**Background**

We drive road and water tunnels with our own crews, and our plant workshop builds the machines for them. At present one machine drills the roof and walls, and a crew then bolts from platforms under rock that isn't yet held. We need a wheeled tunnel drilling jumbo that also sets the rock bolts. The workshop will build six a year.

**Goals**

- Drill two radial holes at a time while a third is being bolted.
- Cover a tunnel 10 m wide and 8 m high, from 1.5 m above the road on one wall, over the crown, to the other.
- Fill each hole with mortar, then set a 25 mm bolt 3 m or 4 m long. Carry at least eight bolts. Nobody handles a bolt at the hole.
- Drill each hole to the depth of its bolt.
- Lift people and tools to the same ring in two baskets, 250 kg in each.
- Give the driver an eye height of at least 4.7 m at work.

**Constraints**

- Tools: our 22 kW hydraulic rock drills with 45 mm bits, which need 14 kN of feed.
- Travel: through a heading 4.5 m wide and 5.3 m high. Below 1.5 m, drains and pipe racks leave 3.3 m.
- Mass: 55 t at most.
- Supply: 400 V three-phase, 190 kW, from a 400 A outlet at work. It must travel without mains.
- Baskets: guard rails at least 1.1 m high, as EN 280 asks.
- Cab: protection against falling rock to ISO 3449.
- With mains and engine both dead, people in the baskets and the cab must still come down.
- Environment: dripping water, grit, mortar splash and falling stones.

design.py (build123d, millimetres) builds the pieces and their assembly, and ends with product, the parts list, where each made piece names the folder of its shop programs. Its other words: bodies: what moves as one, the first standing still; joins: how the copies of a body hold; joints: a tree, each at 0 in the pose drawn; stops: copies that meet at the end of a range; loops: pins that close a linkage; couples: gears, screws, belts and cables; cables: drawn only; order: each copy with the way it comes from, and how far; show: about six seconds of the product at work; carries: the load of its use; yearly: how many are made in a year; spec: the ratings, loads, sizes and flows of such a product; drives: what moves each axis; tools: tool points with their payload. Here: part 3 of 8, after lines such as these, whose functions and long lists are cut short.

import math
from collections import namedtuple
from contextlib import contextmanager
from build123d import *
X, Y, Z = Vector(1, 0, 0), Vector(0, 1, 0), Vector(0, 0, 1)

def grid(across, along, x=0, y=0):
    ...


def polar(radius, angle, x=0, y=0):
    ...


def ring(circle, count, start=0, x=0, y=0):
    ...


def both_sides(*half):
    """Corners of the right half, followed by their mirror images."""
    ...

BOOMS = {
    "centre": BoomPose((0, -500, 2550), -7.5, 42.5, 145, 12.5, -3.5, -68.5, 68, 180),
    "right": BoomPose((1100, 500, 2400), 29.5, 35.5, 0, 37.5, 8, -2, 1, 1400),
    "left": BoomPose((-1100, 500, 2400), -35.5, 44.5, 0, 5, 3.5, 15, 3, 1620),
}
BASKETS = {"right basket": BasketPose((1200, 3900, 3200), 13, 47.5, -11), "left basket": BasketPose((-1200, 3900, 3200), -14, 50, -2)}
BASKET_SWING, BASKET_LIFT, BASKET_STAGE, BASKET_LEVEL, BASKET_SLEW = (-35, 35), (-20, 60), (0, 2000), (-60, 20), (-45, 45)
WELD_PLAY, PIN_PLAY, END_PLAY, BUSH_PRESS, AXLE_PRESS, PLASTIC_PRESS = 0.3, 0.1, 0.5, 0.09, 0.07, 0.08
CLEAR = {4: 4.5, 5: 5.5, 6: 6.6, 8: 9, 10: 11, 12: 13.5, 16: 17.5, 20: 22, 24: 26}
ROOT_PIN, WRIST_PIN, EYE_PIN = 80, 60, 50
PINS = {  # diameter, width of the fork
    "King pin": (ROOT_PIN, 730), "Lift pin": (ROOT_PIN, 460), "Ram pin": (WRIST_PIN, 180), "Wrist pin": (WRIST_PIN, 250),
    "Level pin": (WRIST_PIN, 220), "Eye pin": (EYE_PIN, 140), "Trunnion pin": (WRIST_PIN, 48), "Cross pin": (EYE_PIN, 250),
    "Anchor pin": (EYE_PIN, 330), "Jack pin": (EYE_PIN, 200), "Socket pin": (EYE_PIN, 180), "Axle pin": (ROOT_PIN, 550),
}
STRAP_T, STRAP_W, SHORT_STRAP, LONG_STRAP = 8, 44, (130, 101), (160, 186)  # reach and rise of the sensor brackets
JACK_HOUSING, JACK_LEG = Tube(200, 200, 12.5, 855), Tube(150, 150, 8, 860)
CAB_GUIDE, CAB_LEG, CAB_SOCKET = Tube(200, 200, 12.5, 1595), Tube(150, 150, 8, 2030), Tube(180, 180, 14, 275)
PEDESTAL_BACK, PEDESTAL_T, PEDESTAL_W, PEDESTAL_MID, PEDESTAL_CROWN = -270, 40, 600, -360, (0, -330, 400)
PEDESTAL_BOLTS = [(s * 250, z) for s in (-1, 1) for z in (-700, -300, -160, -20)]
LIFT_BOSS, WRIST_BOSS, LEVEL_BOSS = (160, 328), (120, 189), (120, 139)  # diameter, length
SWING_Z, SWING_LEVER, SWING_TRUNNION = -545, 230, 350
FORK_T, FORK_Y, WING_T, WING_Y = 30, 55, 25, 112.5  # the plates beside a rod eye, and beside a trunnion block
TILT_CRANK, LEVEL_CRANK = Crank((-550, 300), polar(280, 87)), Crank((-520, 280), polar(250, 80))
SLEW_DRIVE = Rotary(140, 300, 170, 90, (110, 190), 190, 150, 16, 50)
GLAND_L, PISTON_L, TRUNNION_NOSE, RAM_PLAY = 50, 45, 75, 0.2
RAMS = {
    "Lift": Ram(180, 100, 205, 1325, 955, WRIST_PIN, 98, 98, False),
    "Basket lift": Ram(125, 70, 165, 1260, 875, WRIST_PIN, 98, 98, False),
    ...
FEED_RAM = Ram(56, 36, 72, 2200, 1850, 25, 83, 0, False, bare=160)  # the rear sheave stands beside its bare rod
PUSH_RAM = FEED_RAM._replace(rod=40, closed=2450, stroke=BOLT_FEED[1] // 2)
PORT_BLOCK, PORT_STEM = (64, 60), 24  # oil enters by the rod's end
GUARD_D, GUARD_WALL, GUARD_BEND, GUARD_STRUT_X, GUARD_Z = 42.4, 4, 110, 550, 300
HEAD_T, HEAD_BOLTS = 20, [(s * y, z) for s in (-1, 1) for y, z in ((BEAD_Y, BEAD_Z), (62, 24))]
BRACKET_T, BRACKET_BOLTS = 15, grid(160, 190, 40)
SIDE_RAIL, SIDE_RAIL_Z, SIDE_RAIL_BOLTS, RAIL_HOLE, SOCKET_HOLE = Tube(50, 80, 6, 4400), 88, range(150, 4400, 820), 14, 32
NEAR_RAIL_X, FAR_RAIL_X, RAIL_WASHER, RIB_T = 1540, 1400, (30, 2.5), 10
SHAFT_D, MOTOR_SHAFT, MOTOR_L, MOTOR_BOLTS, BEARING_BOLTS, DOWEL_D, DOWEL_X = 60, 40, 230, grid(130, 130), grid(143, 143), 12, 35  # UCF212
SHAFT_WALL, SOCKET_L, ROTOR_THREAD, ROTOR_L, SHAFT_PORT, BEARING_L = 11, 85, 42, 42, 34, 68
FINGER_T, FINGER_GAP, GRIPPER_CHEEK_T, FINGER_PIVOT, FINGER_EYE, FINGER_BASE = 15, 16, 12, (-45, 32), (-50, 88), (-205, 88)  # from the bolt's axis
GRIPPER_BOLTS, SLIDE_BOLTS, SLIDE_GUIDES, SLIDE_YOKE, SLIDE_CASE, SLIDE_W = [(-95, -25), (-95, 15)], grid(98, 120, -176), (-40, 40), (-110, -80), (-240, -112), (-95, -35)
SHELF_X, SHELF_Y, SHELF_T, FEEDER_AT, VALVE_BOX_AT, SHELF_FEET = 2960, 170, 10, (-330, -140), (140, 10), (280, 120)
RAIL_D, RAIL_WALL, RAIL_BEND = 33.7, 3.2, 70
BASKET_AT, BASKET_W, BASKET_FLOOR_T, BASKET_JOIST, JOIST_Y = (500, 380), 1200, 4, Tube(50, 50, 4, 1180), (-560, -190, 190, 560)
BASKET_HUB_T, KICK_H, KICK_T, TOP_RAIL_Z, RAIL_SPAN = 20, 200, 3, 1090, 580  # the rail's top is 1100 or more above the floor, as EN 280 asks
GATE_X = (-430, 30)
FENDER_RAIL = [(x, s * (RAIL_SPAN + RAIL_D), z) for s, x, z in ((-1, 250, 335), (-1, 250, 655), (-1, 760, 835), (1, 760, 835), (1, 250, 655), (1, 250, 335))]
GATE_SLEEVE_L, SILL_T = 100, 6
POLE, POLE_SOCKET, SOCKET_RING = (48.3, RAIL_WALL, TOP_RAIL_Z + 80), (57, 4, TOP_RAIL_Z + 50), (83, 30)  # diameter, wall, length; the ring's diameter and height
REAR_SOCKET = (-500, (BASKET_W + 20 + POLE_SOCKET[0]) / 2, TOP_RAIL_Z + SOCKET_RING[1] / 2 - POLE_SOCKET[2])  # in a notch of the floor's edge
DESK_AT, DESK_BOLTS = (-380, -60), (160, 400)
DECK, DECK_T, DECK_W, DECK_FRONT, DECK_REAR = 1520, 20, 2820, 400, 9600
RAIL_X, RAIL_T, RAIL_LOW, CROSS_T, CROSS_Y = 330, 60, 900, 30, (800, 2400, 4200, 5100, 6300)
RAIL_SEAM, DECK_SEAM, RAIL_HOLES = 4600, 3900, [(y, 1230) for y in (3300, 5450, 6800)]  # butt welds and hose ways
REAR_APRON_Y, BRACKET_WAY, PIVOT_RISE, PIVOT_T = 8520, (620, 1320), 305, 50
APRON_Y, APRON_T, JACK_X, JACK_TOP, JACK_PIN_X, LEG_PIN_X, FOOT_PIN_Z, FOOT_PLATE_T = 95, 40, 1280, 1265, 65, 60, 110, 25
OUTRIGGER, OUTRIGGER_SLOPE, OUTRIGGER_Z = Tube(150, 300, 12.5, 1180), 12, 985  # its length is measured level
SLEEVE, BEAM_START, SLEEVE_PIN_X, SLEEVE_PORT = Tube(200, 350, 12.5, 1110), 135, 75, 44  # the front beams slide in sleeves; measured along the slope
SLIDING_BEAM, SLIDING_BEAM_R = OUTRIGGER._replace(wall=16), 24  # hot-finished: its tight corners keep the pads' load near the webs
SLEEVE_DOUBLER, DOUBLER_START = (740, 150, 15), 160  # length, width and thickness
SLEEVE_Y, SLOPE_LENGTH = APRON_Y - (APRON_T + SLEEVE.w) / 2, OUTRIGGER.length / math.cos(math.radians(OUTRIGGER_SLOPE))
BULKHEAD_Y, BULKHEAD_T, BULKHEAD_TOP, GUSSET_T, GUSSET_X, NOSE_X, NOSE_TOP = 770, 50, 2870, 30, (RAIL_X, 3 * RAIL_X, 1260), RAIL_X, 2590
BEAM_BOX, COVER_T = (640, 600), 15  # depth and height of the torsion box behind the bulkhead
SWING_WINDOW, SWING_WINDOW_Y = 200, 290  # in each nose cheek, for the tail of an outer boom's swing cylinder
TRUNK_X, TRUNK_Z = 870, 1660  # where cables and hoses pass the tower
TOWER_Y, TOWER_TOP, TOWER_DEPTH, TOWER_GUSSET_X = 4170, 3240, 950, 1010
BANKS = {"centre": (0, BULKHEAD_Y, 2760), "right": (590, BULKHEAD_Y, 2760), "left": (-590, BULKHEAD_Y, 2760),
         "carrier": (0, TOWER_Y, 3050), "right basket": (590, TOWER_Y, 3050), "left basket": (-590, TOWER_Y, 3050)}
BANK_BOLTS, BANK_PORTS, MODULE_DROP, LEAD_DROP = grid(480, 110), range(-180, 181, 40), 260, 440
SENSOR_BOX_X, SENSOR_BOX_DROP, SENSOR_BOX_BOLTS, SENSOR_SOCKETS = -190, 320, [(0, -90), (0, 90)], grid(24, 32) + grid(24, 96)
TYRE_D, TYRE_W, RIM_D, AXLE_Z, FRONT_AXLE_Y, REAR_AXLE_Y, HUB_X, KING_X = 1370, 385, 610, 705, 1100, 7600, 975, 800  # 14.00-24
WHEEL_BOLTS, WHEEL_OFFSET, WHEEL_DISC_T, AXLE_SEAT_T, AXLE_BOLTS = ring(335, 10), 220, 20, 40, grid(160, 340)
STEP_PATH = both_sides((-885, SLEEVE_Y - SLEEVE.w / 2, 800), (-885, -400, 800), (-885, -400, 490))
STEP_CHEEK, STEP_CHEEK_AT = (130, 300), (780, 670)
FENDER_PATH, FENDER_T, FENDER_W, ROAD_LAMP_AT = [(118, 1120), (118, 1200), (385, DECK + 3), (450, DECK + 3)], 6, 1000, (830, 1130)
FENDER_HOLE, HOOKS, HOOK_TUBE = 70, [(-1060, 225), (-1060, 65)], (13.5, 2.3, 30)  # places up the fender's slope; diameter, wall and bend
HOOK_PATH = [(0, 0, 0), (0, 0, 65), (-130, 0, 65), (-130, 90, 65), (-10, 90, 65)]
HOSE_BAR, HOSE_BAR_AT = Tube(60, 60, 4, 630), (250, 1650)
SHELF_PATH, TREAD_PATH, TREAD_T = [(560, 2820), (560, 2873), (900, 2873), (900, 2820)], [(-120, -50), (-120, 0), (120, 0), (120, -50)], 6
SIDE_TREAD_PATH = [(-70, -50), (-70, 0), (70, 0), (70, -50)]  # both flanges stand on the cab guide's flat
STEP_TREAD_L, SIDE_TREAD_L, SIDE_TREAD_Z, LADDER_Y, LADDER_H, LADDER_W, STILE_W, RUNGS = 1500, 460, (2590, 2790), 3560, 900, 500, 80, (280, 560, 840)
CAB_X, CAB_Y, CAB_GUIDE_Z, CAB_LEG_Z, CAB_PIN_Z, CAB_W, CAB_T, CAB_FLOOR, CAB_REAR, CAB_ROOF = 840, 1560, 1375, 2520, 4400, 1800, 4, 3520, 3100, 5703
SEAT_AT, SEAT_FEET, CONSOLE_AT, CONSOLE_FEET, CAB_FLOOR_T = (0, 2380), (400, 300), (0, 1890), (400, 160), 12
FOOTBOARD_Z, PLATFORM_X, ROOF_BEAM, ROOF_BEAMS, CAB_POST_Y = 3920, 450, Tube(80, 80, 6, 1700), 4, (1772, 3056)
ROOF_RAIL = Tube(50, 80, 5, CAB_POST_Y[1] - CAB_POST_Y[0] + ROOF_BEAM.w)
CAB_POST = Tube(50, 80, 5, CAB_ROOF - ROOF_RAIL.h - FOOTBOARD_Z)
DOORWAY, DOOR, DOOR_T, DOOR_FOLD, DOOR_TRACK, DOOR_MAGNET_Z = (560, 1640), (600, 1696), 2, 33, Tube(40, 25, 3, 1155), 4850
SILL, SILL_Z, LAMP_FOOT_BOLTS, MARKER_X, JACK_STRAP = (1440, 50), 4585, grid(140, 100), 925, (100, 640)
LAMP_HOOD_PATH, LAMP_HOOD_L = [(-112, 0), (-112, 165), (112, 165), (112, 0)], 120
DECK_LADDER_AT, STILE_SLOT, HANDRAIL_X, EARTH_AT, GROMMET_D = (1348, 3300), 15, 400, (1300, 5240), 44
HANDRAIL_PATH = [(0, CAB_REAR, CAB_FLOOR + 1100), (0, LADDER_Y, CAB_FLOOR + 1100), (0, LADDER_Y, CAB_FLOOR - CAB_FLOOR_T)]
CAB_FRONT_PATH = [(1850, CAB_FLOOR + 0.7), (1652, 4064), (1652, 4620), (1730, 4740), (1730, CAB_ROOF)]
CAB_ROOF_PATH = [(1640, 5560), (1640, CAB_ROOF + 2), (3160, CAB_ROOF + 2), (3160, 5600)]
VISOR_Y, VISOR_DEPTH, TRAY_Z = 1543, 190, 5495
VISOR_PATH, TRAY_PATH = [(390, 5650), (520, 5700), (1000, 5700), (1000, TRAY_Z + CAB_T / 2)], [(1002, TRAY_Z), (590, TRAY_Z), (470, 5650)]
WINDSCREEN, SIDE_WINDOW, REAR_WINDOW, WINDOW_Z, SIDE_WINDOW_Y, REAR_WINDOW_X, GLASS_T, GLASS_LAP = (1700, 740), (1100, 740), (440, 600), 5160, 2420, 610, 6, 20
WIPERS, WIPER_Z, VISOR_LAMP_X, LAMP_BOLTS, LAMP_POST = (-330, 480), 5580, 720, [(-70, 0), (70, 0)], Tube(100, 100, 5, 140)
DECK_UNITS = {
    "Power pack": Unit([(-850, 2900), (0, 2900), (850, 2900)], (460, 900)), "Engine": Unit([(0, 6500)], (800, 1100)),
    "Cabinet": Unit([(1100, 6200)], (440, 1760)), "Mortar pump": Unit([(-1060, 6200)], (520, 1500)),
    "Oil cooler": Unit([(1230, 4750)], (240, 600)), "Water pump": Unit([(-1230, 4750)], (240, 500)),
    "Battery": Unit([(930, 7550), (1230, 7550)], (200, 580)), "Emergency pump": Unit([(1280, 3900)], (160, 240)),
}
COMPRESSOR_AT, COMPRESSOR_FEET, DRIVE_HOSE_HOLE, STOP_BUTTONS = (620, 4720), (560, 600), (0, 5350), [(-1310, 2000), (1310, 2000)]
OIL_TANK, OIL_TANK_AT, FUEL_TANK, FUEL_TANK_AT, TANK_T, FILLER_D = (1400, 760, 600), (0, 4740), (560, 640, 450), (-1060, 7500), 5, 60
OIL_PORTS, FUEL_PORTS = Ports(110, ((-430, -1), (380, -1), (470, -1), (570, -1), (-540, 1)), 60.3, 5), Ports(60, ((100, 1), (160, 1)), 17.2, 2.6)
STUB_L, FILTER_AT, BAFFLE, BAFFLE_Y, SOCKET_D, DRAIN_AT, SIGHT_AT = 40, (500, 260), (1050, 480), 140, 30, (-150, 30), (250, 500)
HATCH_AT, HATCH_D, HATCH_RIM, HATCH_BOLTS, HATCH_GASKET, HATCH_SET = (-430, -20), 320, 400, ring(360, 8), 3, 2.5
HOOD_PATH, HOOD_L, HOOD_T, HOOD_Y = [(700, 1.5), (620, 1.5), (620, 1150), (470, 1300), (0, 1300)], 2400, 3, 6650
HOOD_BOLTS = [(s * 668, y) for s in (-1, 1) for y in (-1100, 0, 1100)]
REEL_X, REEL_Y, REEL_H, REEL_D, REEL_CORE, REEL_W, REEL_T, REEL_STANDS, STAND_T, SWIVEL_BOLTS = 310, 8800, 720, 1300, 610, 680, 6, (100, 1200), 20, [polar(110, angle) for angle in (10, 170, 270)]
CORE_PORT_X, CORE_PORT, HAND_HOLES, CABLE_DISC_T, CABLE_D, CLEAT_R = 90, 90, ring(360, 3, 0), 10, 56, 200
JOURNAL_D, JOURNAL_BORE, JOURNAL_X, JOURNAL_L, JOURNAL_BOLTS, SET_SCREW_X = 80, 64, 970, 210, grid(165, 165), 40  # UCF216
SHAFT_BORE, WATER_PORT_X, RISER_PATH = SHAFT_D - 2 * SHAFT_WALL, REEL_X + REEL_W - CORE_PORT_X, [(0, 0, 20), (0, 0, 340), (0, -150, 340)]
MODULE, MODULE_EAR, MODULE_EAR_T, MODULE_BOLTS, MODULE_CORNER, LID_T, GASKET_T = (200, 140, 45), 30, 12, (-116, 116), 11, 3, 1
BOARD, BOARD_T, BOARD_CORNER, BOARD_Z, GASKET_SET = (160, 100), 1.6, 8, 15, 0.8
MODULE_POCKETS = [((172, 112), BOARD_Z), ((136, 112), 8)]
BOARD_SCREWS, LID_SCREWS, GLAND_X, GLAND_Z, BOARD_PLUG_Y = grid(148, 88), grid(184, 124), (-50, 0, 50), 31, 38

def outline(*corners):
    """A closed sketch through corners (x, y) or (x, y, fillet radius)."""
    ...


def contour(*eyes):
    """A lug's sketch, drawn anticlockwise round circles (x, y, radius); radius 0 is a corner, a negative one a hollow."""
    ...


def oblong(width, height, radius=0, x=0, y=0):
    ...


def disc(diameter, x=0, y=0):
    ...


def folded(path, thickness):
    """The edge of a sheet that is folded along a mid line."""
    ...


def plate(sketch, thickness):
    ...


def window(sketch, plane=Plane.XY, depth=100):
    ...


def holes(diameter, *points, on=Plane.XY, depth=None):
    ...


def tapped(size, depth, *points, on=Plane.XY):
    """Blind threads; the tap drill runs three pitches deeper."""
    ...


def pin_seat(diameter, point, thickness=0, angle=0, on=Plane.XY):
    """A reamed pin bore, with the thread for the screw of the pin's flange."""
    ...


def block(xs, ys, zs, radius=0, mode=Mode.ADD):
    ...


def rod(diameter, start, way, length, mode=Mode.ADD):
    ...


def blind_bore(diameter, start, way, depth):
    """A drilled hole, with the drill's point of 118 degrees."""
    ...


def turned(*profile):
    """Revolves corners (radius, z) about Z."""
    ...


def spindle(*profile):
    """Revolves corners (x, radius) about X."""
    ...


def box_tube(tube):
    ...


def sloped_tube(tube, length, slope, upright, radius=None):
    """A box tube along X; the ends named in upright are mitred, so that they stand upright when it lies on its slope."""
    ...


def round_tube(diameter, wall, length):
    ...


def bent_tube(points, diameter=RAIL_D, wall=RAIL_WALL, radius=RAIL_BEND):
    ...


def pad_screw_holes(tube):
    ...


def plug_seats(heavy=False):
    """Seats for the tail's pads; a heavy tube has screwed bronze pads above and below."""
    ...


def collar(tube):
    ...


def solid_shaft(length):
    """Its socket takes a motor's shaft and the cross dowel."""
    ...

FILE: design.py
def make_level_cheek():
    """Its keel guards the slew drive when the basket is set down."""
    with BuildPart() as piece:
        front = BASKET_AT[0] - SLEW_DRIVE.foot_z - HEAD_T
        plate(contour((0, 0, 88), (300, -230, 50), (540, -45, 35), (front, -10, 0), (front, 215, 0), (200, 330, -115), (*LEVEL_CRANK.eye, 56)), WING_T)
        holes(LEVEL_BOSS[0] + WELD_PLAY, (0, 0))
        holes(190, (290, -100))
        pin_seat(EYE_PIN, LEVEL_CRANK.eye)
    return piece.part


def make_slew_seat():
    with BuildPart() as piece:
        plate(oblong(170, 240, 15), HEAD_T)
        holes(CLEAR[SLEW_DRIVE.bolt], *grid(*SLEW_DRIVE.foot_bolts))
    return piece.part


def make_basket_hub():
    with BuildPart() as piece:
        plate(oblong(420, 420, 40), BASKET_HUB_T)
        holes(CLEAR[SLEW_DRIVE.bolt], *ring(SLEW_DRIVE.circle, 6, 90))
        holes(SLEW_DRIVE.pilot, (0, 0))
    return piece.part


def make_basket_joist():
    with BuildPart() as piece:
        box_tube(BASKET_JOIST)
    return piece.part


def make_basket_sill():
    """Its notch clears the level cylinder's rod when the boom is down."""
    with BuildPart() as piece:
        plate(oblong(BASKET_W, BASKET_JOIST.h, 3), SILL_T)
        window(oblong(320, BASKET_JOIST.h, 10, 0, -BASKET_JOIST.h / 2))
    return piece.part

def make_basket_floor():
    with BuildPart() as piece:
        plate(oblong(BASKET_W + 20, BASKET_W + 36, 10), BASKET_FLOOR_T)
        holes(POLE_SOCKET[0], *[(REAR_SOCKET[0], side * REAR_SOCKET[1]) for side in (-1, 1)])
        with Locations((190, 375), (190, -375)), GridLocations(140, 44, 5, 6):
            Box(110, 22, BASKET_FLOOR_T, mode=Mode.SUBTRACT)
        with Locations((330, 0)), GridLocations(140, 44, 3, 6):
            Box(110, 22, BASKET_FLOOR_T, mode=Mode.SUBTRACT)
        holes(44, *ring(SLEW_DRIVE.circle, 6, 90), (DESK_AT[0], 0))
        holes(CLEAR[10], *grid(*DESK_BOLTS, *DESK_AT))
    return piece.part


def kick_path():
    edge = BASKET_W / 2 + KICK_T / 2
    return [(0.5, -edge), (edge, -edge), (edge, edge), (0.5, edge)]


def rail_path(front):
    return [(0, -RAIL_SPAN, 0), (front, -RAIL_SPAN, 0), (front, RAIL_SPAN, 0), (0, RAIL_SPAN, 0)]


def post_length():
    return (TOP_RAIL_Z - 1.5 * RAIL_D) / 2


def make_kick_plate():
    with BuildPart() as piece:
        plate(folded(kick_path(), KICK_T), KICK_H)
    return piece.part


def make_basket_rail():
    with BuildPart() as piece:
        bent_tube(rail_path(RAIL_SPAN))
    return piece.part


def gate_rail_path():
    return [*rail_path(-RAIL_SPAN)[:-1], (GATE_X[0] + GATE_X[1], RAIL_SPAN, 0)]


def make_gate_rail():
    with BuildPart() as piece:
        bent_tube(gate_rail_path())
    return piece.part


def make_gate_bar():
    with BuildPart() as piece:
        round_tube(RAIL_D, RAIL_WALL, GATE_X[1] - GATE_X[0] - GUARD_D)
    return piece.part


def make_gate_sleeve():
    with BuildPart() as piece:
        round_tube(GUARD_D, GUARD_WALL, GATE_SLEEVE_L)
    return piece.part


def make_basket_post():
    with BuildPart() as piece:
        round_tube(RAIL_D, RAIL_WALL, post_length())
    return piece.part


def make_fender_rail():
    with BuildPart() as piece:
        bent_tube(FENDER_RAIL)
    return piece.part


def make_corner_pole():
    """Drawn up and clamped, it meets the tunnel's roof before a man's head does."""
    with BuildPart() as piece:
        round_tube(*POLE)
    return piece.part


def make_pole_socket():
    with BuildPart() as piece:
        round_tube(*POLE_SOCKET)
        rod(CLEAR[12], (POLE_SOCKET[2] - SOCKET_RING[1] / 2, 0, 0), Z, POLE_SOCKET[0], Mode.SUBTRACT)
    return piece.part


def make_socket_ring():
    with BuildPart() as piece:
        plate(disc(SOCKET_RING[0]), SOCKET_RING[1])
        holes(POLE_SOCKET[0] + WELD_PLAY, (0, 0))
        rod(12, (0, 0, 0), X, SOCKET_RING[0], Mode.SUBTRACT)
    return piece.part


# ================================================================ Frame
def make_front_rail():
    with BuildPart() as piece:
        front, top = APRON_Y + APRON_T / 2, DECK - DECK_T
        plate(outline((front, RAIL_LOW), (RAIL_SEAM, RAIL_LOW), (RAIL_SEAM, top), (DECK_FRONT + 20, top), (front + 30, 1100), (front, 1100)), RAIL_T)
        holes(200, *RAIL_HOLES[:1])
    return piece.part


def make_rear_rail():
    with BuildPart() as piece:
        top = DECK - DECK_T
        plate(outline((RAIL_SEAM, RAIL_LOW), (REAR_APRON_Y, RAIL_LOW), (REAR_APRON_Y, 1240, 40), (DECK_REAR, 1340), (DECK_REAR, top), (RAIL_SEAM, top)), RAIL_T)
        holes(200, *RAIL_HOLES[1:])
    return piece.part


def deck_plate(front, rear):
    plate(oblong(DECK_W, rear - front, 0, 0, (rear + front) / 2), DECK_T)
    units = [hole for unit in DECK_UNITS.values() for place in unit.places for hole in grid(*unit.feet, *place)]
    tanks = tank_bolts(OIL_TANK, *OIL_TANK_AT) + tank_bolts(FUEL_TANK, *FUEL_TANK_AT)
    small = [(x, y + HOOD_Y) for x, y in HOOD_BOLTS] + [(x + u, y) for x, y in STOP_BUTTONS for u, _ in LAMP_BOLTS] + [EARTH_AT]
    for size, points in ((16, units + tanks), (10, small)):
        holes(size, *[(x, y) for x, y in points if front < y < rear])


def make_front_deck():
    with BuildPart() as piece:
        deck_plate(DECK_FRONT, DECK_SEAM)
        for side in (-1, 1):
            window(oblong(CAB_GUIDE.w + WELD_PLAY, CAB_GUIDE.h + WELD_PLAY, 2 * CAB_GUIDE.wall, side * CAB_X, CAB_Y))
        for stile in grid(2 * DECK_LADDER_AT[0], LADDER_W + STILE_SLOT, 0, DECK_LADDER_AT[1]):
            window(oblong(STILE_W + WELD_PLAY, STILE_SLOT, 0, *stile))
    return piece.part


def make_rear_deck():
    with BuildPart() as piece:
        deck_plate(DECK_SEAM, DECK_REAR)
        holes(200, DRIVE_HOSE_HOLE)
    return piece.part


def make_cross_plate():
    with BuildPart() as piece:
        plate(oblong(2 * RAIL_X - RAIL_T, DECK - DECK_T - RAIL_LOW), CROSS_T)
        window(oblong(320, 300, 100))
    return piece.part


def make_deck_bracket():
    """It carries a cross plate on outside the rail, under the deck's overhang and the tower's gussets."""
    with BuildPart() as piece:
        root, tip, top = RAIL_X + RAIL_T / 2, DECK_W / 2 - 30, DECK - DECK_T
        plate(outline((root, RAIL_LOW), (tip, top - 150, 40), (tip, top), (root, top)), CROSS_T)
        window(oblong(260, 160, 70, *BRACKET_WAY))
    return piece.part


def make_pivot_plate():
    with BuildPart() as piece:
        top = DECK - DECK_T
        plate(oblong(2 * RAIL_X - RAIL_T, top - RAIL_LOW, 0, 0, (top + RAIL_LOW) / 2 - AXLE_Z - PIVOT_RISE), PIVOT_T)
        pin_seat(ROOT_PIN, (0, 0), PIVOT_T)
    return piece.part


def make_apron():
    """It is cut back behind the front sleeves' mouths, so that their pads can be screwed on and greased."""
    with BuildPart() as piece:
        end = JACK_X - JACK_HOUSING.w / 2
        plate(outline(*both_sides((480, 700, 200), (860, 610, 30), (900, 990, 40), (end, 990), (end, 1180))), APRON_T)
        holes(16, *both_sides(ROAD_LAMP_AT))
        holes(60, *both_sides(polar(SLEEVE_PIN_X, -OUTRIGGER_SLOPE, 0, OUTRIGGER_Z)))
    return piece.part


def make_outrigger():
    with BuildPart() as piece:
        sloped_tube(OUTRIGGER, SLOPE_LENGTH, OUTRIGGER_SLOPE, ["start", "end"])
    return piece.part


def make_outrigger_sleeve():
    with BuildPart() as piece:
        sloped_tube(SLEEVE, SLEEVE.length, OUTRIGGER_SLOPE, ["start"])
        pad_screw_holes(SLEEVE)
        pin_seat(EYE_PIN, (SLEEVE_PIN_X, 0), on=Plane.XZ)
        rod(SLEEVE_PORT, (SLEEVE_PIN_X, 0, 0), Z, SLEEVE.h, Mode.SUBTRACT)
    return piece.part


def make_outrigger_beam():
    with BuildPart() as piece:
        sloped_tube(SLIDING_BEAM, SLOPE_LENGTH - BEAM_START, OUTRIGGER_SLOPE, ["end"], SLIDING_BEAM_R)
        plug_seats(heavy=True)
        holes(EYE_PIN, (SLEEVE_PIN_X + RAMS["Outrigger"].closed - BEAM_START, 0), on=Plane.XZ)
    return piece.part


def make_sleeve_doubler():
    """Welded along the sleeve's lower corners, it backs the wall under the tail pad's track."""
    length, width, thickness = SLEEVE_DOUBLER
    with BuildPart() as piece:
        plate(oblong(length, width, 30, length / 2), thickness)
    return piece.part


def make_sleeve_collar():
    with BuildPart() as piece:
        collar(SLEEVE)
    return piece.part


def fender_slope():
    """The outer face of the fenders' slope, seen in their section; its Y runs up the slope from the fold."""
    foot, top = Vector(FENDER_PATH[1]), Vector(FENDER_PATH[2])
    return Plane(foot, x_dir=Z, z_dir=Z.cross(top - foot)).offset(FENDER_T / 2)


def make_fender():
    with BuildPart() as piece:
        plate(folded(FENDER_PATH, FENDER_T), FENDER_W)
        holes(30, (0, FENDER_HOLE), on=fender_slope())
    return piece.part


def make_front_cover():
    with BuildPart() as piece:
        plate(folded(FENDER_PATH[:3], FENDER_T), DECK_W - 2 * FENDER_W)
        window(oblong(260, 50, 20, 0, FENDER_HOLE), fender_slope(), 20)
    return piece.part


def make_cable_hook():
    with BuildPart() as piece:
        bent_tube(HOOK_PATH, *HOOK_TUBE)
    return piece.part


def make_hose_bar():
    with BuildPart() as piece:
        box_tube(HOSE_BAR)
    return piece.part


def make_step_cheek():
    with BuildPart() as piece:
        plate(oblong(*STEP_CHEEK, 15), RIB_T)
    return piece.part


def make_step_frame():
    with BuildPart() as piece:
        bent_tube(STEP_PATH, GUARD_D, GUARD_WALL, GUARD_BEND)
    return piece.part


def make_step_tread():
    with BuildPart() as piece:
        plate(folded(TREAD_PATH, TREAD_T), STEP_TREAD_L)
    return piece.part


def pedestal_threads(*roots):
    holes(24, *[(x + u, z + v) for x, _, z in roots for u, v in PEDESTAL_BOLTS])


def bank_seats(wall_y):
    """Threads and hose ways for the valve banks on the front of a wall, and their modules on its back."""
    for name, (x, y, z) in BANKS.items():
        if y == wall_y:
            holes(12, *[(x + u, z + v) for u, v in BANK_BOLTS])
            holes(10, *[(x + u, z - MODULE_DROP) for u in MODULE_BOLTS])
            if name != "carrier":
                holes(10, *[(x + SENSOR_BOX_X, z - SENSOR_BOX_DROP + v) for _, v in SENSOR_BOX_BOLTS])
            window(oblong(240, 100, 45, x, z))
            holes(100, (x, z - LEAD_DROP))


def make_bulkhead():
    with BuildPart() as piece:
        plate(outline(*both_sides((DECK_W / 2, DECK), (DECK_W / 2, 2470, 40), (890, 2470, 60), (890, BULKHEAD_TOP))), BULKHEAD_T)
        pedestal_threads(BOOMS["right"].root, BOOMS["left"].root)
        bank_seats(BULKHEAD_Y)
    return piece.part


def make_bulkhead_gusset():
    with BuildPart() as piece:
        depth, height = [size + 25 for size in BEAM_BOX]
        plate(outline((0, 0), (depth, 0), (depth, height), (80, 900), (0, 900)), GUSSET_T)
    return piece.part


def cover_path():
    """With bulkhead and deck the covers close a box, which brings the outer booms' moments to the gussets over the rails."""
    depth, height = [size - COVER_T / 2 for size in BEAM_BOX]
    return [(0, height), (depth, height), (depth, 0)]


def make_box_cover():
    with BuildPart() as piece:
        plate(folded(cover_path(), COVER_T), GUSSET_X[1] - GUSSET_X[0] - GUSSET_T)
    return piece.part


def make_box_end_cover():
    with BuildPart() as piece:
        plate(folded(cover_path(), COVER_T), GUSSET_X[2] - GUSSET_X[1] - GUSSET_T)
    return piece.part


def nose_y():
    return BOOMS["centre"].root[1] - PEDESTAL_BACK


def make_nose_plate():
    with BuildPart() as piece:
        plate(oblong(2 * NOSE_X + 60, 880, 20, 0, BOOMS["centre"].root[2] + PEDESTAL_MID), BULKHEAD_T)
        pedestal_threads(BOOMS["centre"].root)
    return piece.part


def make_nose_cheek():
    with BuildPart() as piece:
        front = nose_y() + BULKHEAD_T
        plate(outline((front, 1760), (DECK_FRONT + 10, DECK), (BULKHEAD_Y, DECK), (BULKHEAD_Y, NOSE_TOP), (front, NOSE_TOP)), GUSSET_T)
        holes(300, (330, 2130))
        holes(SWING_WINDOW, (SWING_WINDOW_Y, BOOMS["right"].root[2] + SWING_Z))
    return piece.part


def make_nose_top():
    with BuildPart() as piece:
        plate(oblong(2 * NOSE_X + 60, BULKHEAD_Y - nose_y() - BULKHEAD_T), DECK_T)
    return piece.part


def make_hose_shelf():
    with BuildPart() as piece:
        plate(folded(SHELF_PATH, TREAD_T), 1780)
    return piece.part


def make_side_tread():
    with BuildPart() as piece:
        plate(folded(SIDE_TREAD_PATH, TREAD_T), SIDE_TREAD_L)
    return piece.part


def make_tower_plate():
    with BuildPart() as piece:
        plate(outline(*both_sides((DECK_W / 2, DECK), (DECK_W / 2, 2250, 100), (1510, 2420, 100), (1510, TOWER_TOP))), BULKHEAD_T)
        window(oblong(1400, 900, 150, 0, 2030))
        holes(200, *[(side * TRUNK_X, TRUNK_Z) for side in (-1, 1)])
        pedestal_threads(*[pose.root for pose in BASKETS.values()])
        bank_seats(TOWER_Y)
    return piece.part


def make_tower_gusset():
    with BuildPart() as piece:
        plate(oblong(TOWER_DEPTH, TOWER_TOP - DECK), GUSSET_T)
        window(oblong(450, 1000, 150))
    return piece.part


def make_tower_top():
    with BuildPart() as piece:
        plate(oblong(2 * TOWER_GUSSET_X + 100, TOWER_DEPTH + BULKHEAD_T, 20, 0, TOWER_Y + (TOWER_DEPTH + BULKHEAD_T) / 2), DECK_T)
        holes(16, *grid(*COMPRESSOR_FEET, *COMPRESSOR_AT))
    return piece.part


def make_axle_seat():
    with BuildPart() as piece:
        plate(oblong(240, 420, 20), AXLE_SEAT_T)
        holes(24, *AXLE_BOLTS)
    return piece.part


# ================================================================ Jacks and cab lift
def make_jack_housing():
    with BuildPart() as piece:
        box_tube(JACK_HOUSING)
        pad_screw_holes(JACK_HOUSING)
        pin_seat(EYE_PIN, (JACK_PIN_X, 0))
    return piece.part


def make_jack_cap():
    with BuildPart() as piece:
        plate(oblong(JACK_HOUSING.w + 16, JACK_HOUSING.h + 16, 20), BRACKET_T)
        holes(50, (0, 0))
    return piece.part


def make_jack_strap():
    with BuildPart() as piece:
        plate(oblong(*reversed(JACK_STRAP), 5, JACK_STRAP[1] / 2 + 25), STRAP_T)
    return piece.part


def make_jack_collar():
    with BuildPart() as piece:
        plate(oblong(JACK_HOUSING.w + 36, JACK_HOUSING.h + 36, 30), DECK_T)
        window(oblong(JACK_HOUSING.w + WELD_PLAY, JACK_HOUSING.h + WELD_PLAY, 2 * JACK_HOUSING.wall))
    return piece.part


def make_jack_gusset():
    with BuildPart() as piece:
        root = JACK_X - JACK_HOUSING.w / 2
        plate(outline((root, 470), (root, 980), (root - 25, 980), (root - 110, 500, 20), (root - 90, 470)), DECK_T)
    return piece.part


def make_jack_leg():
    with BuildPart() as piece:
        box_tube(JACK_LEG)
        plug_seats()
        holes(EYE_PIN, (JACK_LEG.length - LEG_PIN_X, 0))
    return piece.part


def make_foot_plate():
    with BuildPart() as piece:
        plate(oblong(340, 340, 40), FOOT_PLATE_T)
    return piece.part


def make_foot_lug():
    with BuildPart() as piece:
        low = FOOT_PLATE_T - FOOT_PIN_Z
        plate(contour((-115, low, 0), (115, low, 0), (0, 0, 58)), WING_T)
        pin_seat(EYE_PIN, (0, 0))
    return piece.part


def make_cab_guide():
    with BuildPart() as piece:
        box_tube(CAB_GUIDE)
        pad_screw_holes(CAB_GUIDE)
        pin_seat(EYE_PIN, (JACK_PIN_X, 0))
    return piece.part


def make_cab_leg():
    with BuildPart() as piece:
        box_tube(CAB_LEG)
        plug_seats()
        holes(EYE_PIN, (CAB_PIN_Z - CAB_LEG_Z, 0))
    return piece.part


def make_cab_socket():
    with BuildPart() as piece:
        box_tube(CAB_SOCKET)
        pin_seat(EYE_PIN, (CAB_PIN_Z - CAB_LEG_Z - CAB_LEG.length + CAB_SOCKET.length, 0))
    return piece.part


def make_socket_cap():
    with BuildPart() as piece:
        plate(oblong(CAB_SOCKET.w, CAB_SOCKET.h, 20), DECK_T)
        holes(10, *LAMP_FOOT_BOLTS)
    return piece.part


def make_socket_collar():
    with BuildPart() as piece:
        plate(oblong(CAB_SOCKET.w, CAB_SOCKET.h, 2 * CAB_SOCKET.wall), BRACKET_T)
        window(oblong(CAB_LEG.w + WELD_PLAY, CAB_LEG.h + WELD_PLAY, 2 * CAB_LEG.wall))
    return piece.part


def make_lamp_foot():
    with BuildPart() as piece:
        plate(oblong(CAB_SOCKET.w, CAB_SOCKET.h - 10, 20), RIB_T)
        holes(CLEAR[10], *LAMP_FOOT_BOLTS)
    return piece.part


def make_lamp_post():
    with BuildPart() as piece:
        box_tube(LAMP_POST)
    return piece.part


def make_lamp_seat():
    with BuildPart() as piece:
        plate(oblong(246, 140, 8), BRACKET_T)
        holes(10, *LAMP_BOLTS)
        holes(20, (0, 0))
    return piece.part


def make_lamp_hood():
    with BuildPart() as piece:
        plate(folded(LAMP_HOOD_PATH, CAB_T), LAMP_HOOD_L)
        holes(SOCKET_HOLE, *LAMP_BOLTS, on=Plane.XZ)
    return piece.part


# ================================================================ Cab
def make_cab_front():
    with BuildPart() as piece:
        plate(folded(CAB_FRONT_PATH, CAB_T), CAB_W)
        window(oblong(*reversed(WINDSCREEN), 50, WINDOW_Z), Plane.YZ.offset(CAB_FRONT_PATH[-1][0]), 20)
        holes(CLEAR[16], *[(WIPER_Z, x) for x in WIPERS], on=Plane.YZ)
        holes(GROMMET_D, (WIPER_Z, -VISOR_LAMP_X), (WIPER_Z, VISOR_LAMP_X), on=Plane.YZ)
    return piece.part


def make_cab_side():
    with BuildPart() as piece:
        front = [(y - CAB_T / 2, z) for y, z in CAB_FRONT_PATH]
        plate(outline((front[0][0], CAB_FLOOR), (CAB_REAR + 8, CAB_FLOOR), (CAB_REAR + 8, CAB_ROOF), *reversed(front[1:])), CAB_T)
        window(oblong(*SIDE_WINDOW, 50, SIDE_WINDOW_Y, WINDOW_Z))
    return piece.part


def make_cab_back():
    with BuildPart() as piece:
        plate(outline(*both_sides((CAB_W / 2, CAB_FLOOR), (CAB_W / 2, CAB_ROOF))), CAB_T)
        window(oblong(*DOORWAY, 40, 0, FOOTBOARD_Z + CAB_POST.length / 2))
        for side in (-1, 1):
            window(oblong(*REAR_WINDOW, 50, side * REAR_WINDOW_X, WINDOW_Z))
            holes(10, (side * HANDRAIL_X, HANDRAIL_PATH[0][2]))  # marks and vents the handrail's weld
    return piece.part


def make_cab_floor():
    with BuildPart() as piece:
        front = CAB_FRONT_PATH[0][0] - 20
        edge, back, end = CAB_W / 2 + 15, CAB_REAR + 25, LADDER_Y + 50
        plate(outline(*both_sides((edge, front, 10), (edge, back, 10), (PLATFORM_X, back, 40), (PLATFORM_X, end, 20))), CAB_FLOOR_T)
        holes(60, CONSOLE_AT)
        holes(RAIL_D + WELD_PLAY, (-HANDRAIL_X, LADDER_Y), (HANDRAIL_X, LADDER_Y))
    return piece.part


def make_footboard():
    """From the seat on it the driver looks 30 degrees down over the sill."""
    with BuildPart() as piece:
        (low_y, low_z), (high_y, high_z) = CAB_FRONT_PATH[:2]
        front = round(low_y + (high_y - low_y) * (FOOTBOARD_Z - CAB_FLOOR_T - low_z) / (high_z - low_z)) + CAB_T
        plate(outline(*both_sides((CAB_W / 2, front), (CAB_W / 2, CAB_REAR - CAB_T))), CAB_FLOOR_T)
        holes(10, *grid(*SEAT_FEET, *SEAT_AT), *grid(*CONSOLE_FEET, *CONSOLE_AT))
        holes(60, CONSOLE_AT)
    return piece.part


def make_cab_post():
    with BuildPart() as piece:
        box_tube(CAB_POST)
    return piece.part


def make_post_web():
    """It lies behind a socket, and brings the cab's overhang into the front post."""
    with BuildPart() as piece:
        wall, post = CAB_FRONT_PATH[1][0] + CAB_T / 2, CAB_POST_Y[0] - CAB_POST.h / 2
        plate(outline((wall, 4200), (post, 4080), (post, 4600), (wall, 4600)), DECK_T)
    return piece.part


def make_roof_rail():
    with BuildPart() as piece:
        box_tube(ROOF_RAIL)
    return piece.part


def make_roof_beam():
    with BuildPart() as piece:
        box_tube(ROOF_BEAM)
    return piece.part


def make_door_track():
    with BuildPart() as piece:
        width, height, wall, length = DOOR_TRACK
        block((0, length), (-width / 2, width / 2), (0, height))
        block((0, length), (wall - width / 2, width / 2 - wall), (wall, height), mode=Mode.SUBTRACT)
    return piece.part


def door_path():
    edge, skin = (DOOR[0] - DOOR_T) / 2, (DOOR_FOLD - DOOR_T) / 2
    return [(-edge, -DOOR_FOLD / 2), (-edge, skin), (edge, skin), (edge, -DOOR_FOLD / 2)]


def make_cab_door():
    with BuildPart() as piece:
        plate(folded(door_path(), DOOR_T), DOOR[1])
        window(oblong(*REAR_WINDOW, 50, 0, WINDOW_Z - FOOTBOARD_Z - DOOR_TRACK.wall - DOOR[1] / 2), Plane.XZ)
    return piece.part


def make_sill_strip():
    with BuildPart() as piece:
        plate(oblong(*SILL, 5), DOOR_T)
    return piece.part


def make_cab_roof():
    with BuildPart() as piece:
        plate(folded(CAB_ROOF_PATH, CAB_T), CAB_W + 60)
    return piece.part


def make_visor():
    with BuildPart() as piece:
        plate(folded(VISOR_PATH, CAB_T), VISOR_DEPTH)
    return piece.part


def make_visor_tray():
    with BuildPart() as piece:
        plate(folded(TRAY_PATH, CAB_T), VISOR_DEPTH)
        for x in (*[VISOR_LAMP_X + x for x, _ in LAMP_BOLTS], MARKER_X):
            rod(CLEAR[10], (x, TRAY_Z - CAB_T, 0), Y, 2 * CAB_T, Mode.SUBTRACT)
    return piece.part


def make_handrail():
    with BuildPart() as piece:
        bent_tube(HANDRAIL_PATH)
    return piece.part


def make_ladder_stile():
    with BuildPart() as piece:
        plate(oblong(STILE_W, LADDER_H, 10, 0, -LADDER_H / 2), SHELF_T)
        holes(RAIL_D + WELD_PLAY, *[(0, -z) for z in RUNGS])
    return piece.part


def make_ladder_rung():
    with BuildPart() as piece:
        round_tube(RAIL_D, RAIL_WALL, LADDER_W + 2 * SHELF_T)
    return piece.part


# ================================================================ Tanks, hood and reels
def tank_path(size):
    return [(-size[1] / 2, 0), (-size[1] / 2, size[2]), (size[1] / 2, size[2]), (size[1] / 2, 0)]


def tank_bolts(size, x=0, y=0):
    return grid(size[0] - 100, size[1] + 70, x, y)


def tank_shell(size, ports, necks=(), sockets=()):
    """Necks are (diameter, place) in its top, sockets (x, height) in its rear wall."""
    plate(folded(tank_path(size), TANK_T), size[0])
    for diameter, (x, y) in ((FILLER_D, (0, 0)), *necks):
        rod(diameter, (y, size[2] - TANK_T, x), Y, 2 * TANK_T, Mode.SUBTRACT)
    for x, side in ports.places:
        rod(ports.d - 2 * ports.wall, (0, ports.height, x), side * X, size[1], Mode.SUBTRACT)
    for x, height in (DRAIN_AT, *sockets):
        rod(SOCKET_D, (0, height, x), X, size[1], Mode.SUBTRACT)


def tank_end(size):
    plate(outline(*both_sides((size[1] / 2 + 10, 0), (size[1] / 2 + 10, size[2] + 10, 20))), TANK_T)


def tank_base(size):
    plate(oblong(size[0] + 40, size[1] + 120, 20), SHELF_T)
    holes(CLEAR[16], *tank_bolts(size))


def make_oil_tank_shell():
    with BuildPart() as piece:
        tank_shell(OIL_TANK, OIL_PORTS, [(FILLER_D, FILTER_AT), (HATCH_D, HATCH_AT)], [SIGHT_AT])
    return piece.part


def make_oil_tank_stub():
    with BuildPart() as piece:
        round_tube(OIL_PORTS.d, OIL_PORTS.wall, STUB_L)
    return piece.part


def make_oil_tank_end():
    with BuildPart() as piece:
        tank_end(OIL_TANK)
    return piece.part


def make_oil_tank_base():
    with BuildPart() as piece:
        tank_base(OIL_TANK)
    return piece.part


def make_tank_baffle():
    """Returning oil goes the tank's length behind it before it reaches a pump."""
    with BuildPart() as piece:
        plate(oblong(*BAFFLE), TANK_T)
    return piece.part


def make_hatch_ring():
    with BuildPart() as piece:
        plate(disc(HATCH_RIM), HEAD_T)
        holes(HATCH_D, (0, 0))
        holes(10, *HATCH_BOLTS)
    return piece.part


def make_hatch_gasket():
    with BuildPart() as piece:
        plate(disc(HATCH_RIM), HATCH_GASKET)
        holes(HATCH_D, (0, 0))
        holes(CLEAR[10], *HATCH_BOLTS)
    return piece.part


def make_hatch_cover():
    with BuildPart() as piece:
        plate(disc(HATCH_RIM), STRAP_T)
        holes(CLEAR[10], *HATCH_BOLTS)
    return piece.part


def make_fuel_tank_shell():
    with BuildPart() as piece:
        tank_shell(FUEL_TANK, FUEL_PORTS)
    return piece.part


def make_fuel_tank_stub():
    with BuildPart() as piece:
        round_tube(FUEL_PORTS.d, FUEL_PORTS.wall, STUB_L)
    return piece.part


def make_fuel_tank_end():
    with BuildPart() as piece:
        tank_end(FUEL_TANK)
    return piece.part

def make_fuel_tank_base():
    with BuildPart() as piece:
        tank_base(FUEL_TANK)
    return piece.part


def make_hood_half():
    with BuildPart() as piece:
        plate(folded(HOOD_PATH, HOOD_T), HOOD_L)
        with Locations(Plane.YZ.offset(HOOD_PATH[1][0])), Locations((700, 0)), GridLocations(70, 540, 8, 4):
            Box(28, 420, 2 * HOOD_T, mode=Mode.SUBTRACT)
        holes(CLEAR[10], *[hole for hole in HOOD_BOLTS if hole[0] > 0], on=Plane.XZ)
    return piece.part


def reel_disc(shaft, thickness):
    plate(disc(REEL_D), thickness)
    holes(shaft + WELD_PLAY, (0, 0))
    holes(240, *ring(960, 8))
    holes(160, *HAND_HOLES)


def make_reel_disc():
    with BuildPart() as piece:
        reel_disc(SHAFT_D, REEL_T)
    return piece.part


def make_cable_disc():
    with BuildPart() as piece:
        reel_disc(JOURNAL_D, CABLE_DISC_T)
    return piece.part


def make_reel_core():
    with BuildPart() as piece:
        round_tube(REEL_CORE, 6, REEL_W)
        rod(CORE_PORT, (CORE_PORT_X, 0, 0), Z, REEL_CORE, Mode.SUBTRACT)
    return piece.part


def reel_shaft_length():
    return REEL_STANDS[1] - REEL_STANDS[0] - MOTOR_L


def make_reel_shaft():
    """Water passes from the riser through a blind bore to the rotor; the motor's end has a socket."""
    with BuildPart() as piece:
        length, port = reel_shaft_length(), WATER_PORT_X - MOTOR_L
        solid_shaft(length)
        blind_bore(SHAFT_BORE, (length, 0, 0), -X, length - port + SHAFT_PORT)
        rod(SHAFT_PORT, (port, 0, 0), Z, SHAFT_D, Mode.SUBTRACT)
        tapped(ROTOR_THREAD, ROTOR_L + 3, (0, 0), on=Plane.YZ.offset(length))
    return piece.part


def make_water_riser():
    with BuildPart() as piece:
        bent_tube(RISER_PATH)
    return piece.part


def journal_profile():
    bore, seat = JOURNAL_BORE / 2, JOURNAL_D / 2
    return [(bore + 3, 0), (seat - 1, 0), (seat, 1), (seat, JOURNAL_L - 1), (seat - 1, JOURNAL_L), (bore + 3, JOURNAL_L), (bore, JOURNAL_L - 10), (bore, 10)]


def make_cable_journal():
    """The whole cable runs straight through it, from inside the drum to the slip ring."""
    with BuildPart() as piece:
        turned(*journal_profile())
    return piece.part


def make_reel_motor_stand():
    with BuildPart() as piece:
        plate(contour((-400, 0, 0), (400, 0, 0), (0, REEL_H, 140)), STAND_T)
        holes(12, *[(y, z + REEL_H) for y, z in MOTOR_BOLTS])
        holes(260, (0, 280))
    return piece.part


def bearing_stand(shaft, bolt, pattern):
    plate(contour((-400, 0, 0), (400, 0, 0), (0, REEL_H, 150)), STAND_T)
    holes(bolt, *[(y, z + REEL_H) for y, z in pattern])
    holes(10, *[(y, z + REEL_H) for y, z in SWIVEL_BOLTS])
    holes(shaft + 10, (0, REEL_H))
    holes(260, (0, 280))


def make_reel_stand():
    with BuildPart() as piece:
        bearing_stand(SHAFT_D, 16, BEARING_BOLTS)
    return piece.part


def make_cable_stand():
    with BuildPart() as piece:
        bearing_stand(JOURNAL_D, 20, JOURNAL_BOLTS)
        window(oblong(JOURNAL_D + 4, 200, 0, 0, REEL_H + 100))  # the journal is lowered in through it
    return piece.part


# ================================================================ Control module
def make_module_case():
    with BuildPart() as piece:
        length, width, height = MODULE
        block((-length / 2, length / 2), (-width / 2, width / 2), (0, height))
        block((-length / 2 - MODULE_EAR, length / 2 + MODULE_EAR), (-width / 2, width / 2), (0, MODULE_EAR_T))
        for pocket, floor in MODULE_POCKETS:
            extrude(Pos(0, 0, floor) * oblong(*pocket, MODULE_CORNER), height, mode=Mode.SUBTRACT)
        holes(CLEAR[10], *[(x, 0) for x in MODULE_BOLTS])
        tapped(4, 8, *BOARD_SCREWS, on=Plane.XY.offset(BOARD_Z))
        tapped(5, 12, *LID_SCREWS, on=Plane.XY.offset(height))
        for x in GLAND_X:
            rod(20, (x, width / 2, GLAND_Z), -Y, 20, Mode.SUBTRACT)
    return piece.part


def make_module_lid():
    with BuildPart() as piece:
        plate(oblong(*MODULE[:2], 3), LID_T)
        holes(CLEAR[5], *LID_SCREWS)
    return piece.part


def make_module_gasket():
    with BuildPart() as piece:
        plate(oblong(*MODULE[:2], 3), GASKET_T)
        window(oblong(*MODULE_POCKETS[0][0], MODULE_CORNER))
        holes(CLEAR[5], *LID_SCREWS)
    return piece.part


def make_boom_board():
    with BuildPart() as piece:
        extrude(oblong(*BOARD, BOARD_CORNER), BOARD_T)
        holes(4.3, *BOARD_SCREWS)
    return piece.part


# ================================================================ Bought cylinders: along X, pins along Z
def ram_room(ram):
    """From where to where the piston's room runs, seen from the barrel's pivot."""
    gland = TRUNNION_NOSE if ram.trunnion else ram.closed - 1.6 * ram.pin - ram.bare
    return gland - ram.gland - ram.stroke - PISTON_L, gland - ram.gland


def ram_eye(pin, width, neck, reach):
    Cylinder(0.9 * pin, width)
    rod(neck, (0, 0, 0), X if reach > 0 else -X, abs(reach))
    holes(pin + 0.1, (0, 0))


def barrel(ram, valve=True):
    bottom, top = ram_room(ram)
    cap = bottom - 30 if ram.trunnion else 1.6 * ram.pin
    radius, nose, lip = ram.outside / 2, top + ram.gland, 6 * valve
    if not ram.trunnion:
        ram_eye(ram.pin, ram.base, min(ram.base - 6, 1.5 * ram.pin), cap + 1)
    spindle((cap, 0), (cap, radius - 10), (cap + 10, radius), (top - 50, radius), (top - 44, radius + lip), (nose - 4, radius + lip), (nose, radius + lip - 4), (nose, 0))
    if ram.trunnion:
        block((-55, 55), (-radius - 8, radius + 8), (-ram.base / 2, ram.base / 2), 6)
        rod(44, (cap, 0, 0), -X, 22)
        for side in (-1, 1):
            rod(PINS["Trunnion pin"][0] + 0.1, (0, 0, side * ram.base / 2), -side * Z, 30, Mode.SUBTRACT)
    if valve:  # counterbalance valve, with the pipe to the rod end
        if ram.trunnion:
            block((cap + 30, cap + 150), (-40, 40), (-radius + 14, -radius - 50), 4)
        else:
            block((cap + 60, cap + 300), (-45, 45), (radius - 16, radius + 60), 5)
            rod(22, (cap + 290, 0, radius + 8), X, top - cap - 350)
    rod(ram.bore, (bottom, 0, 0), X, top - bottom, Mode.SUBTRACT)
    rod(ram.rod + RAM_PLAY, (top, 0, 0), X, ram.gland, Mode.SUBTRACT)


def tapped_rod(ram, size=20):
    piston = ram_room(ram)[0] - ram.closed
    rod(ram.rod, (piston, 0, 0), X, -piston)
    rod(ram.bore - RAM_PLAY, (piston, 0, 0), X, PISTON_L)
    rod(size, (0, 0, 0), -X, 40, Mode.SUBTRACT)


def piston_rod(ram):
    piston = ram_room(ram)[0] - ram.closed
    ram_eye(ram.pin, ram.eye, min(ram.rod, ram.eye - 6), -ram.pin - 1)
    rod(ram.rod, (piston, 0, 0), X, -piston - ram.pin)
    rod(ram.bore - RAM_PLAY, (piston, 0, 0), X, PISTON_L)


def beam_skids(x):
    """They keep the outrigger's cylinder in the middle of its tall beam, so that the dowel finds the rod's eye."""
    for side in (-1, 1):
        block((x, x + 40), (side * (EYE_PIN / 2 + 5), side * (SLIDING_BEAM.h / 2 - SLIDING_BEAM.wall - END_PLAY)), (-10, 10), 3)


def make_lift_barrel():
    with BuildPart() as piece:
        barrel(RAMS["Lift"])
    return piece.part


def make_lift_rod():
    with BuildPart() as piece:
        piston_rod(RAMS["Lift"])
    return piece.part


def make_basket_lift_barrel():
    with BuildPart() as piece:
        barrel(RAMS["Basket lift"])
    return piece.part


def make_basket_lift_rod():
    with BuildPart() as piece:
        piston_rod(RAMS["Basket lift"])
    return piece.part


def make_swing_barrel():
    with BuildPart() as piece:
        barrel(RAMS["Swing"])
    return piece.part


def make_swing_rod():
    with BuildPart() as piece:
        piston_rod(RAMS["Swing"])
    return piece.part


def make_wrist_barrel():
    with BuildPart() as piece:
        barrel(RAMS["Wrist"])
    return piece.part


def make_wrist_rod():
    with BuildPart() as piece:
        piston_rod(RAMS["Wrist"])
    return piece.part


def make_drill_wrist_barrel():
    with BuildPart() as piece:
        size = RAMS["Drill wrist"]
        barrel(size, valve=False)
        block((-200, -80), (size.outside / 2 - 8, size.outside / 2 + 36), (-32, 32), 4)
    return piece.part


def make_drill_wrist_rod():
    with BuildPart() as piece:
        piston_rod(RAMS["Drill wrist"])
    return piece.part


def make_level_barrel():
    with BuildPart() as piece:
        barrel(RAMS["Level"])
    return piece.part


def make_level_rod():
    with BuildPart() as piece:
        piston_rod(RAMS["Level"])
    return piece.part


def make_extension_barrel():
    with BuildPart() as piece:
        barrel(RAMS["Extension"], valve=False)
    return piece.part


def make_extension_rod():
    with BuildPart() as piece:
        piston_rod(RAMS["Extension"])
    return piece.part


def make_slide_barrel():
    with BuildPart() as piece:
        barrel(RAMS["Slide"], valve=False)
    return piece.part


def make_slide_rod():
    with BuildPart() as piece:
        tapped_rod(RAMS["Slide"])
    return piece.part


def make_outrigger_barrel():
    with BuildPart() as piece:
        barrel(RAMS["Outrigger"], valve=False)
        beam_skids(ram_room(RAMS["Outrigger"])[1])
    return piece.part


def make_outrigger_rod():
    with BuildPart() as piece:
        piston_rod(RAMS["Outrigger"])
        beam_skids(0)
    return piece.part


def make_jack_barrel():
    with BuildPart() as piece:
        barrel(RAMS["Jack"], valve=False)
    return piece.part


def make_jack_rod():
    with BuildPart() as piece:
        piston_rod(RAMS["Jack"])
    return piece.part


def make_cab_barrel():
    with BuildPart() as piece:
        barrel(RAMS["Cab"], valve=False)
    return piece.part


def make_cab_rod():
    with BuildPart() as piece:
        piston_rod(RAMS["Cab"])
    return piece.part


def make_feed_barrel():
    with BuildPart() as piece:
        barrel(FEED_RAM, valve=False)
    return piece.part


def make_feed_rod():
    with BuildPart() as piece:
        tapped_rod(FEED_RAM, PORT_STEM)
    return piece.part


def make_push_barrel():
    with BuildPart() as piece:
        barrel(PUSH_RAM, valve=False)
    return piece.part


def make_push_rod():
    with BuildPart() as piece:
        tapped_rod(PUSH_RAM, PORT_STEM)
    return piece.part


def make_mortar_barrel():
    with BuildPart() as piece:
        ram = RAMS["Mortar"]
        (bottom, top), radius = ram_room(ram), ram.outside / 2
        spindle((0, 0), (0, radius), (top + ram.gland - 3, radius), (top + ram.gland, radius - 3), (top + ram.gland, 0))
        rod(16, (0, 0, 0), X, 30, Mode.SUBTRACT)
        rod(ram.bore, (bottom, 0, 0), X, top - bottom, Mode.SUBTRACT)
        rod(ram.rod + RAM_PLAY, (top, 0, 0), X, ram.gland, Mode.SUBTRACT)
    return piece.part


def make_mortar_rod():
    with BuildPart() as piece:
        tapped_rod(RAMS["Mortar"], 16)
    return piece.part


def make_finger_barrel():
    with BuildPart() as piece:
        ram = RAMS["Finger"]
        ram_eye(ram.pin, ram.base, 13, 28)
        rod(ram.outside, (27, 0, 0), X, 65)
        rod(ram.bore, (35, 0, 0), X, ram.stroke + 12, Mode.SUBTRACT)
        rod(ram.rod + RAM_PLAY, (40, 0, 0), X, 60, Mode.SUBTRACT)
    return piece.part


def make_finger_rod():
    with BuildPart() as piece:
        ram = RAMS["Finger"]
        rod(ram.bore - RAM_PLAY, (35 - ram.closed, 0, 0), X, 12)
        rod(ram.rod, (35 - ram.closed, 0, 0), X, 65)
        block((-38, 13), (-12, 12), (-ram.eye / 2, ram.eye / 2), 2)
        block((-26, 14), (-13, 13), (-FINGER_GAP / 2, FINGER_GAP / 2), mode=Mode.SUBTRACT)
        holes(ram.pin, (0, 0))
    return piece.part


def make_transfer_barrel():
    """Seen from the parked gripper."""
    with BuildPart() as piece:
        ram, middle = RAMS["Transfer"], sum(SLIDE_W) / 2
        block(SLIDE_CASE, (-72, 72), SLIDE_W, 3)
        rod(ram.outside, (SLIDE_CASE[1] - 5, 0, middle), -X, ram.closed)
        holes(CLEAR[10], *SLIDE_BOLTS)
        rod(ram.bore, (SLIDE_YOKE[0] - ram.closed + 20, 0, middle), X, ram.stroke + PISTON_L, Mode.SUBTRACT)
        for v in (0, *SLIDE_GUIDES):
            rod(ram.rod + RAM_PLAY, (SLIDE_CASE[0], v, middle), X, SLIDE_CASE[1] - SLIDE_CASE[0], Mode.SUBTRACT)
    return piece.part


def make_transfer_rod():
    with BuildPart() as piece:
        ram, middle, face = RAMS["Transfer"], sum(SLIDE_W) / 2, -FINGER_GAP / 2 - GRIPPER_CHEEK_T
        block(SLIDE_YOKE, (-60, 60), (SLIDE_W[0] + 3, face), 2)
        for v in (0, *SLIDE_GUIDES):
            rod(ram.rod, (SLIDE_YOKE[0], v, middle), -X, ram.closed - 20 * (v == 0))
        rod(ram.bore - RAM_PLAY, (SLIDE_YOKE[0] - ram.closed + 20, 0, middle), X, PISTON_L)
        holes(10, *GRIPPER_BOLTS, on=Plane.XY.offset(face), depth=46)
    return piece.part


def make_port_block():
    """Its hollow stem holds the feed cylinder's rod to the rear head, and carries both oil ways into it."""
    with BuildPart() as piece:
        radius, length, tip = PORT_BLOCK[0] / 2, PORT_BLOCK[1], -HEAD_T - 32
        turned((0, tip), (PORT_STEM / 2, tip), (PORT_STEM / 2, 0), (radius, 0), (radius, length - 3), (radius - 3, length), (0, length))
        for side in (-1, 1):
            block((-radius, radius), (side * 27.5, side * radius), (20, length), mode=Mode.SUBTRACT)
    return piece.part


def telescope_stage(outside, bore, inner, start, end):
    """A tube of the two-stage cylinder, with its gland at start."""
    rod(outside, (start, 0, 0), X, end - start)
    rod(inner + RAM_PLAY, (start - 50, 0, 0), X, GLAND_L + 50, Mode.SUBTRACT)
    rod(bore, (start + GLAND_L, 0, 0), X, BASKET_STAGE[1] + PISTON_L, Mode.SUBTRACT)


def telescope_piston(bore, gland):
    rod(bore - RAM_PLAY, (gland + GLAND_L + BASKET_STAGE[1], 0, 0), X, PISTON_L)
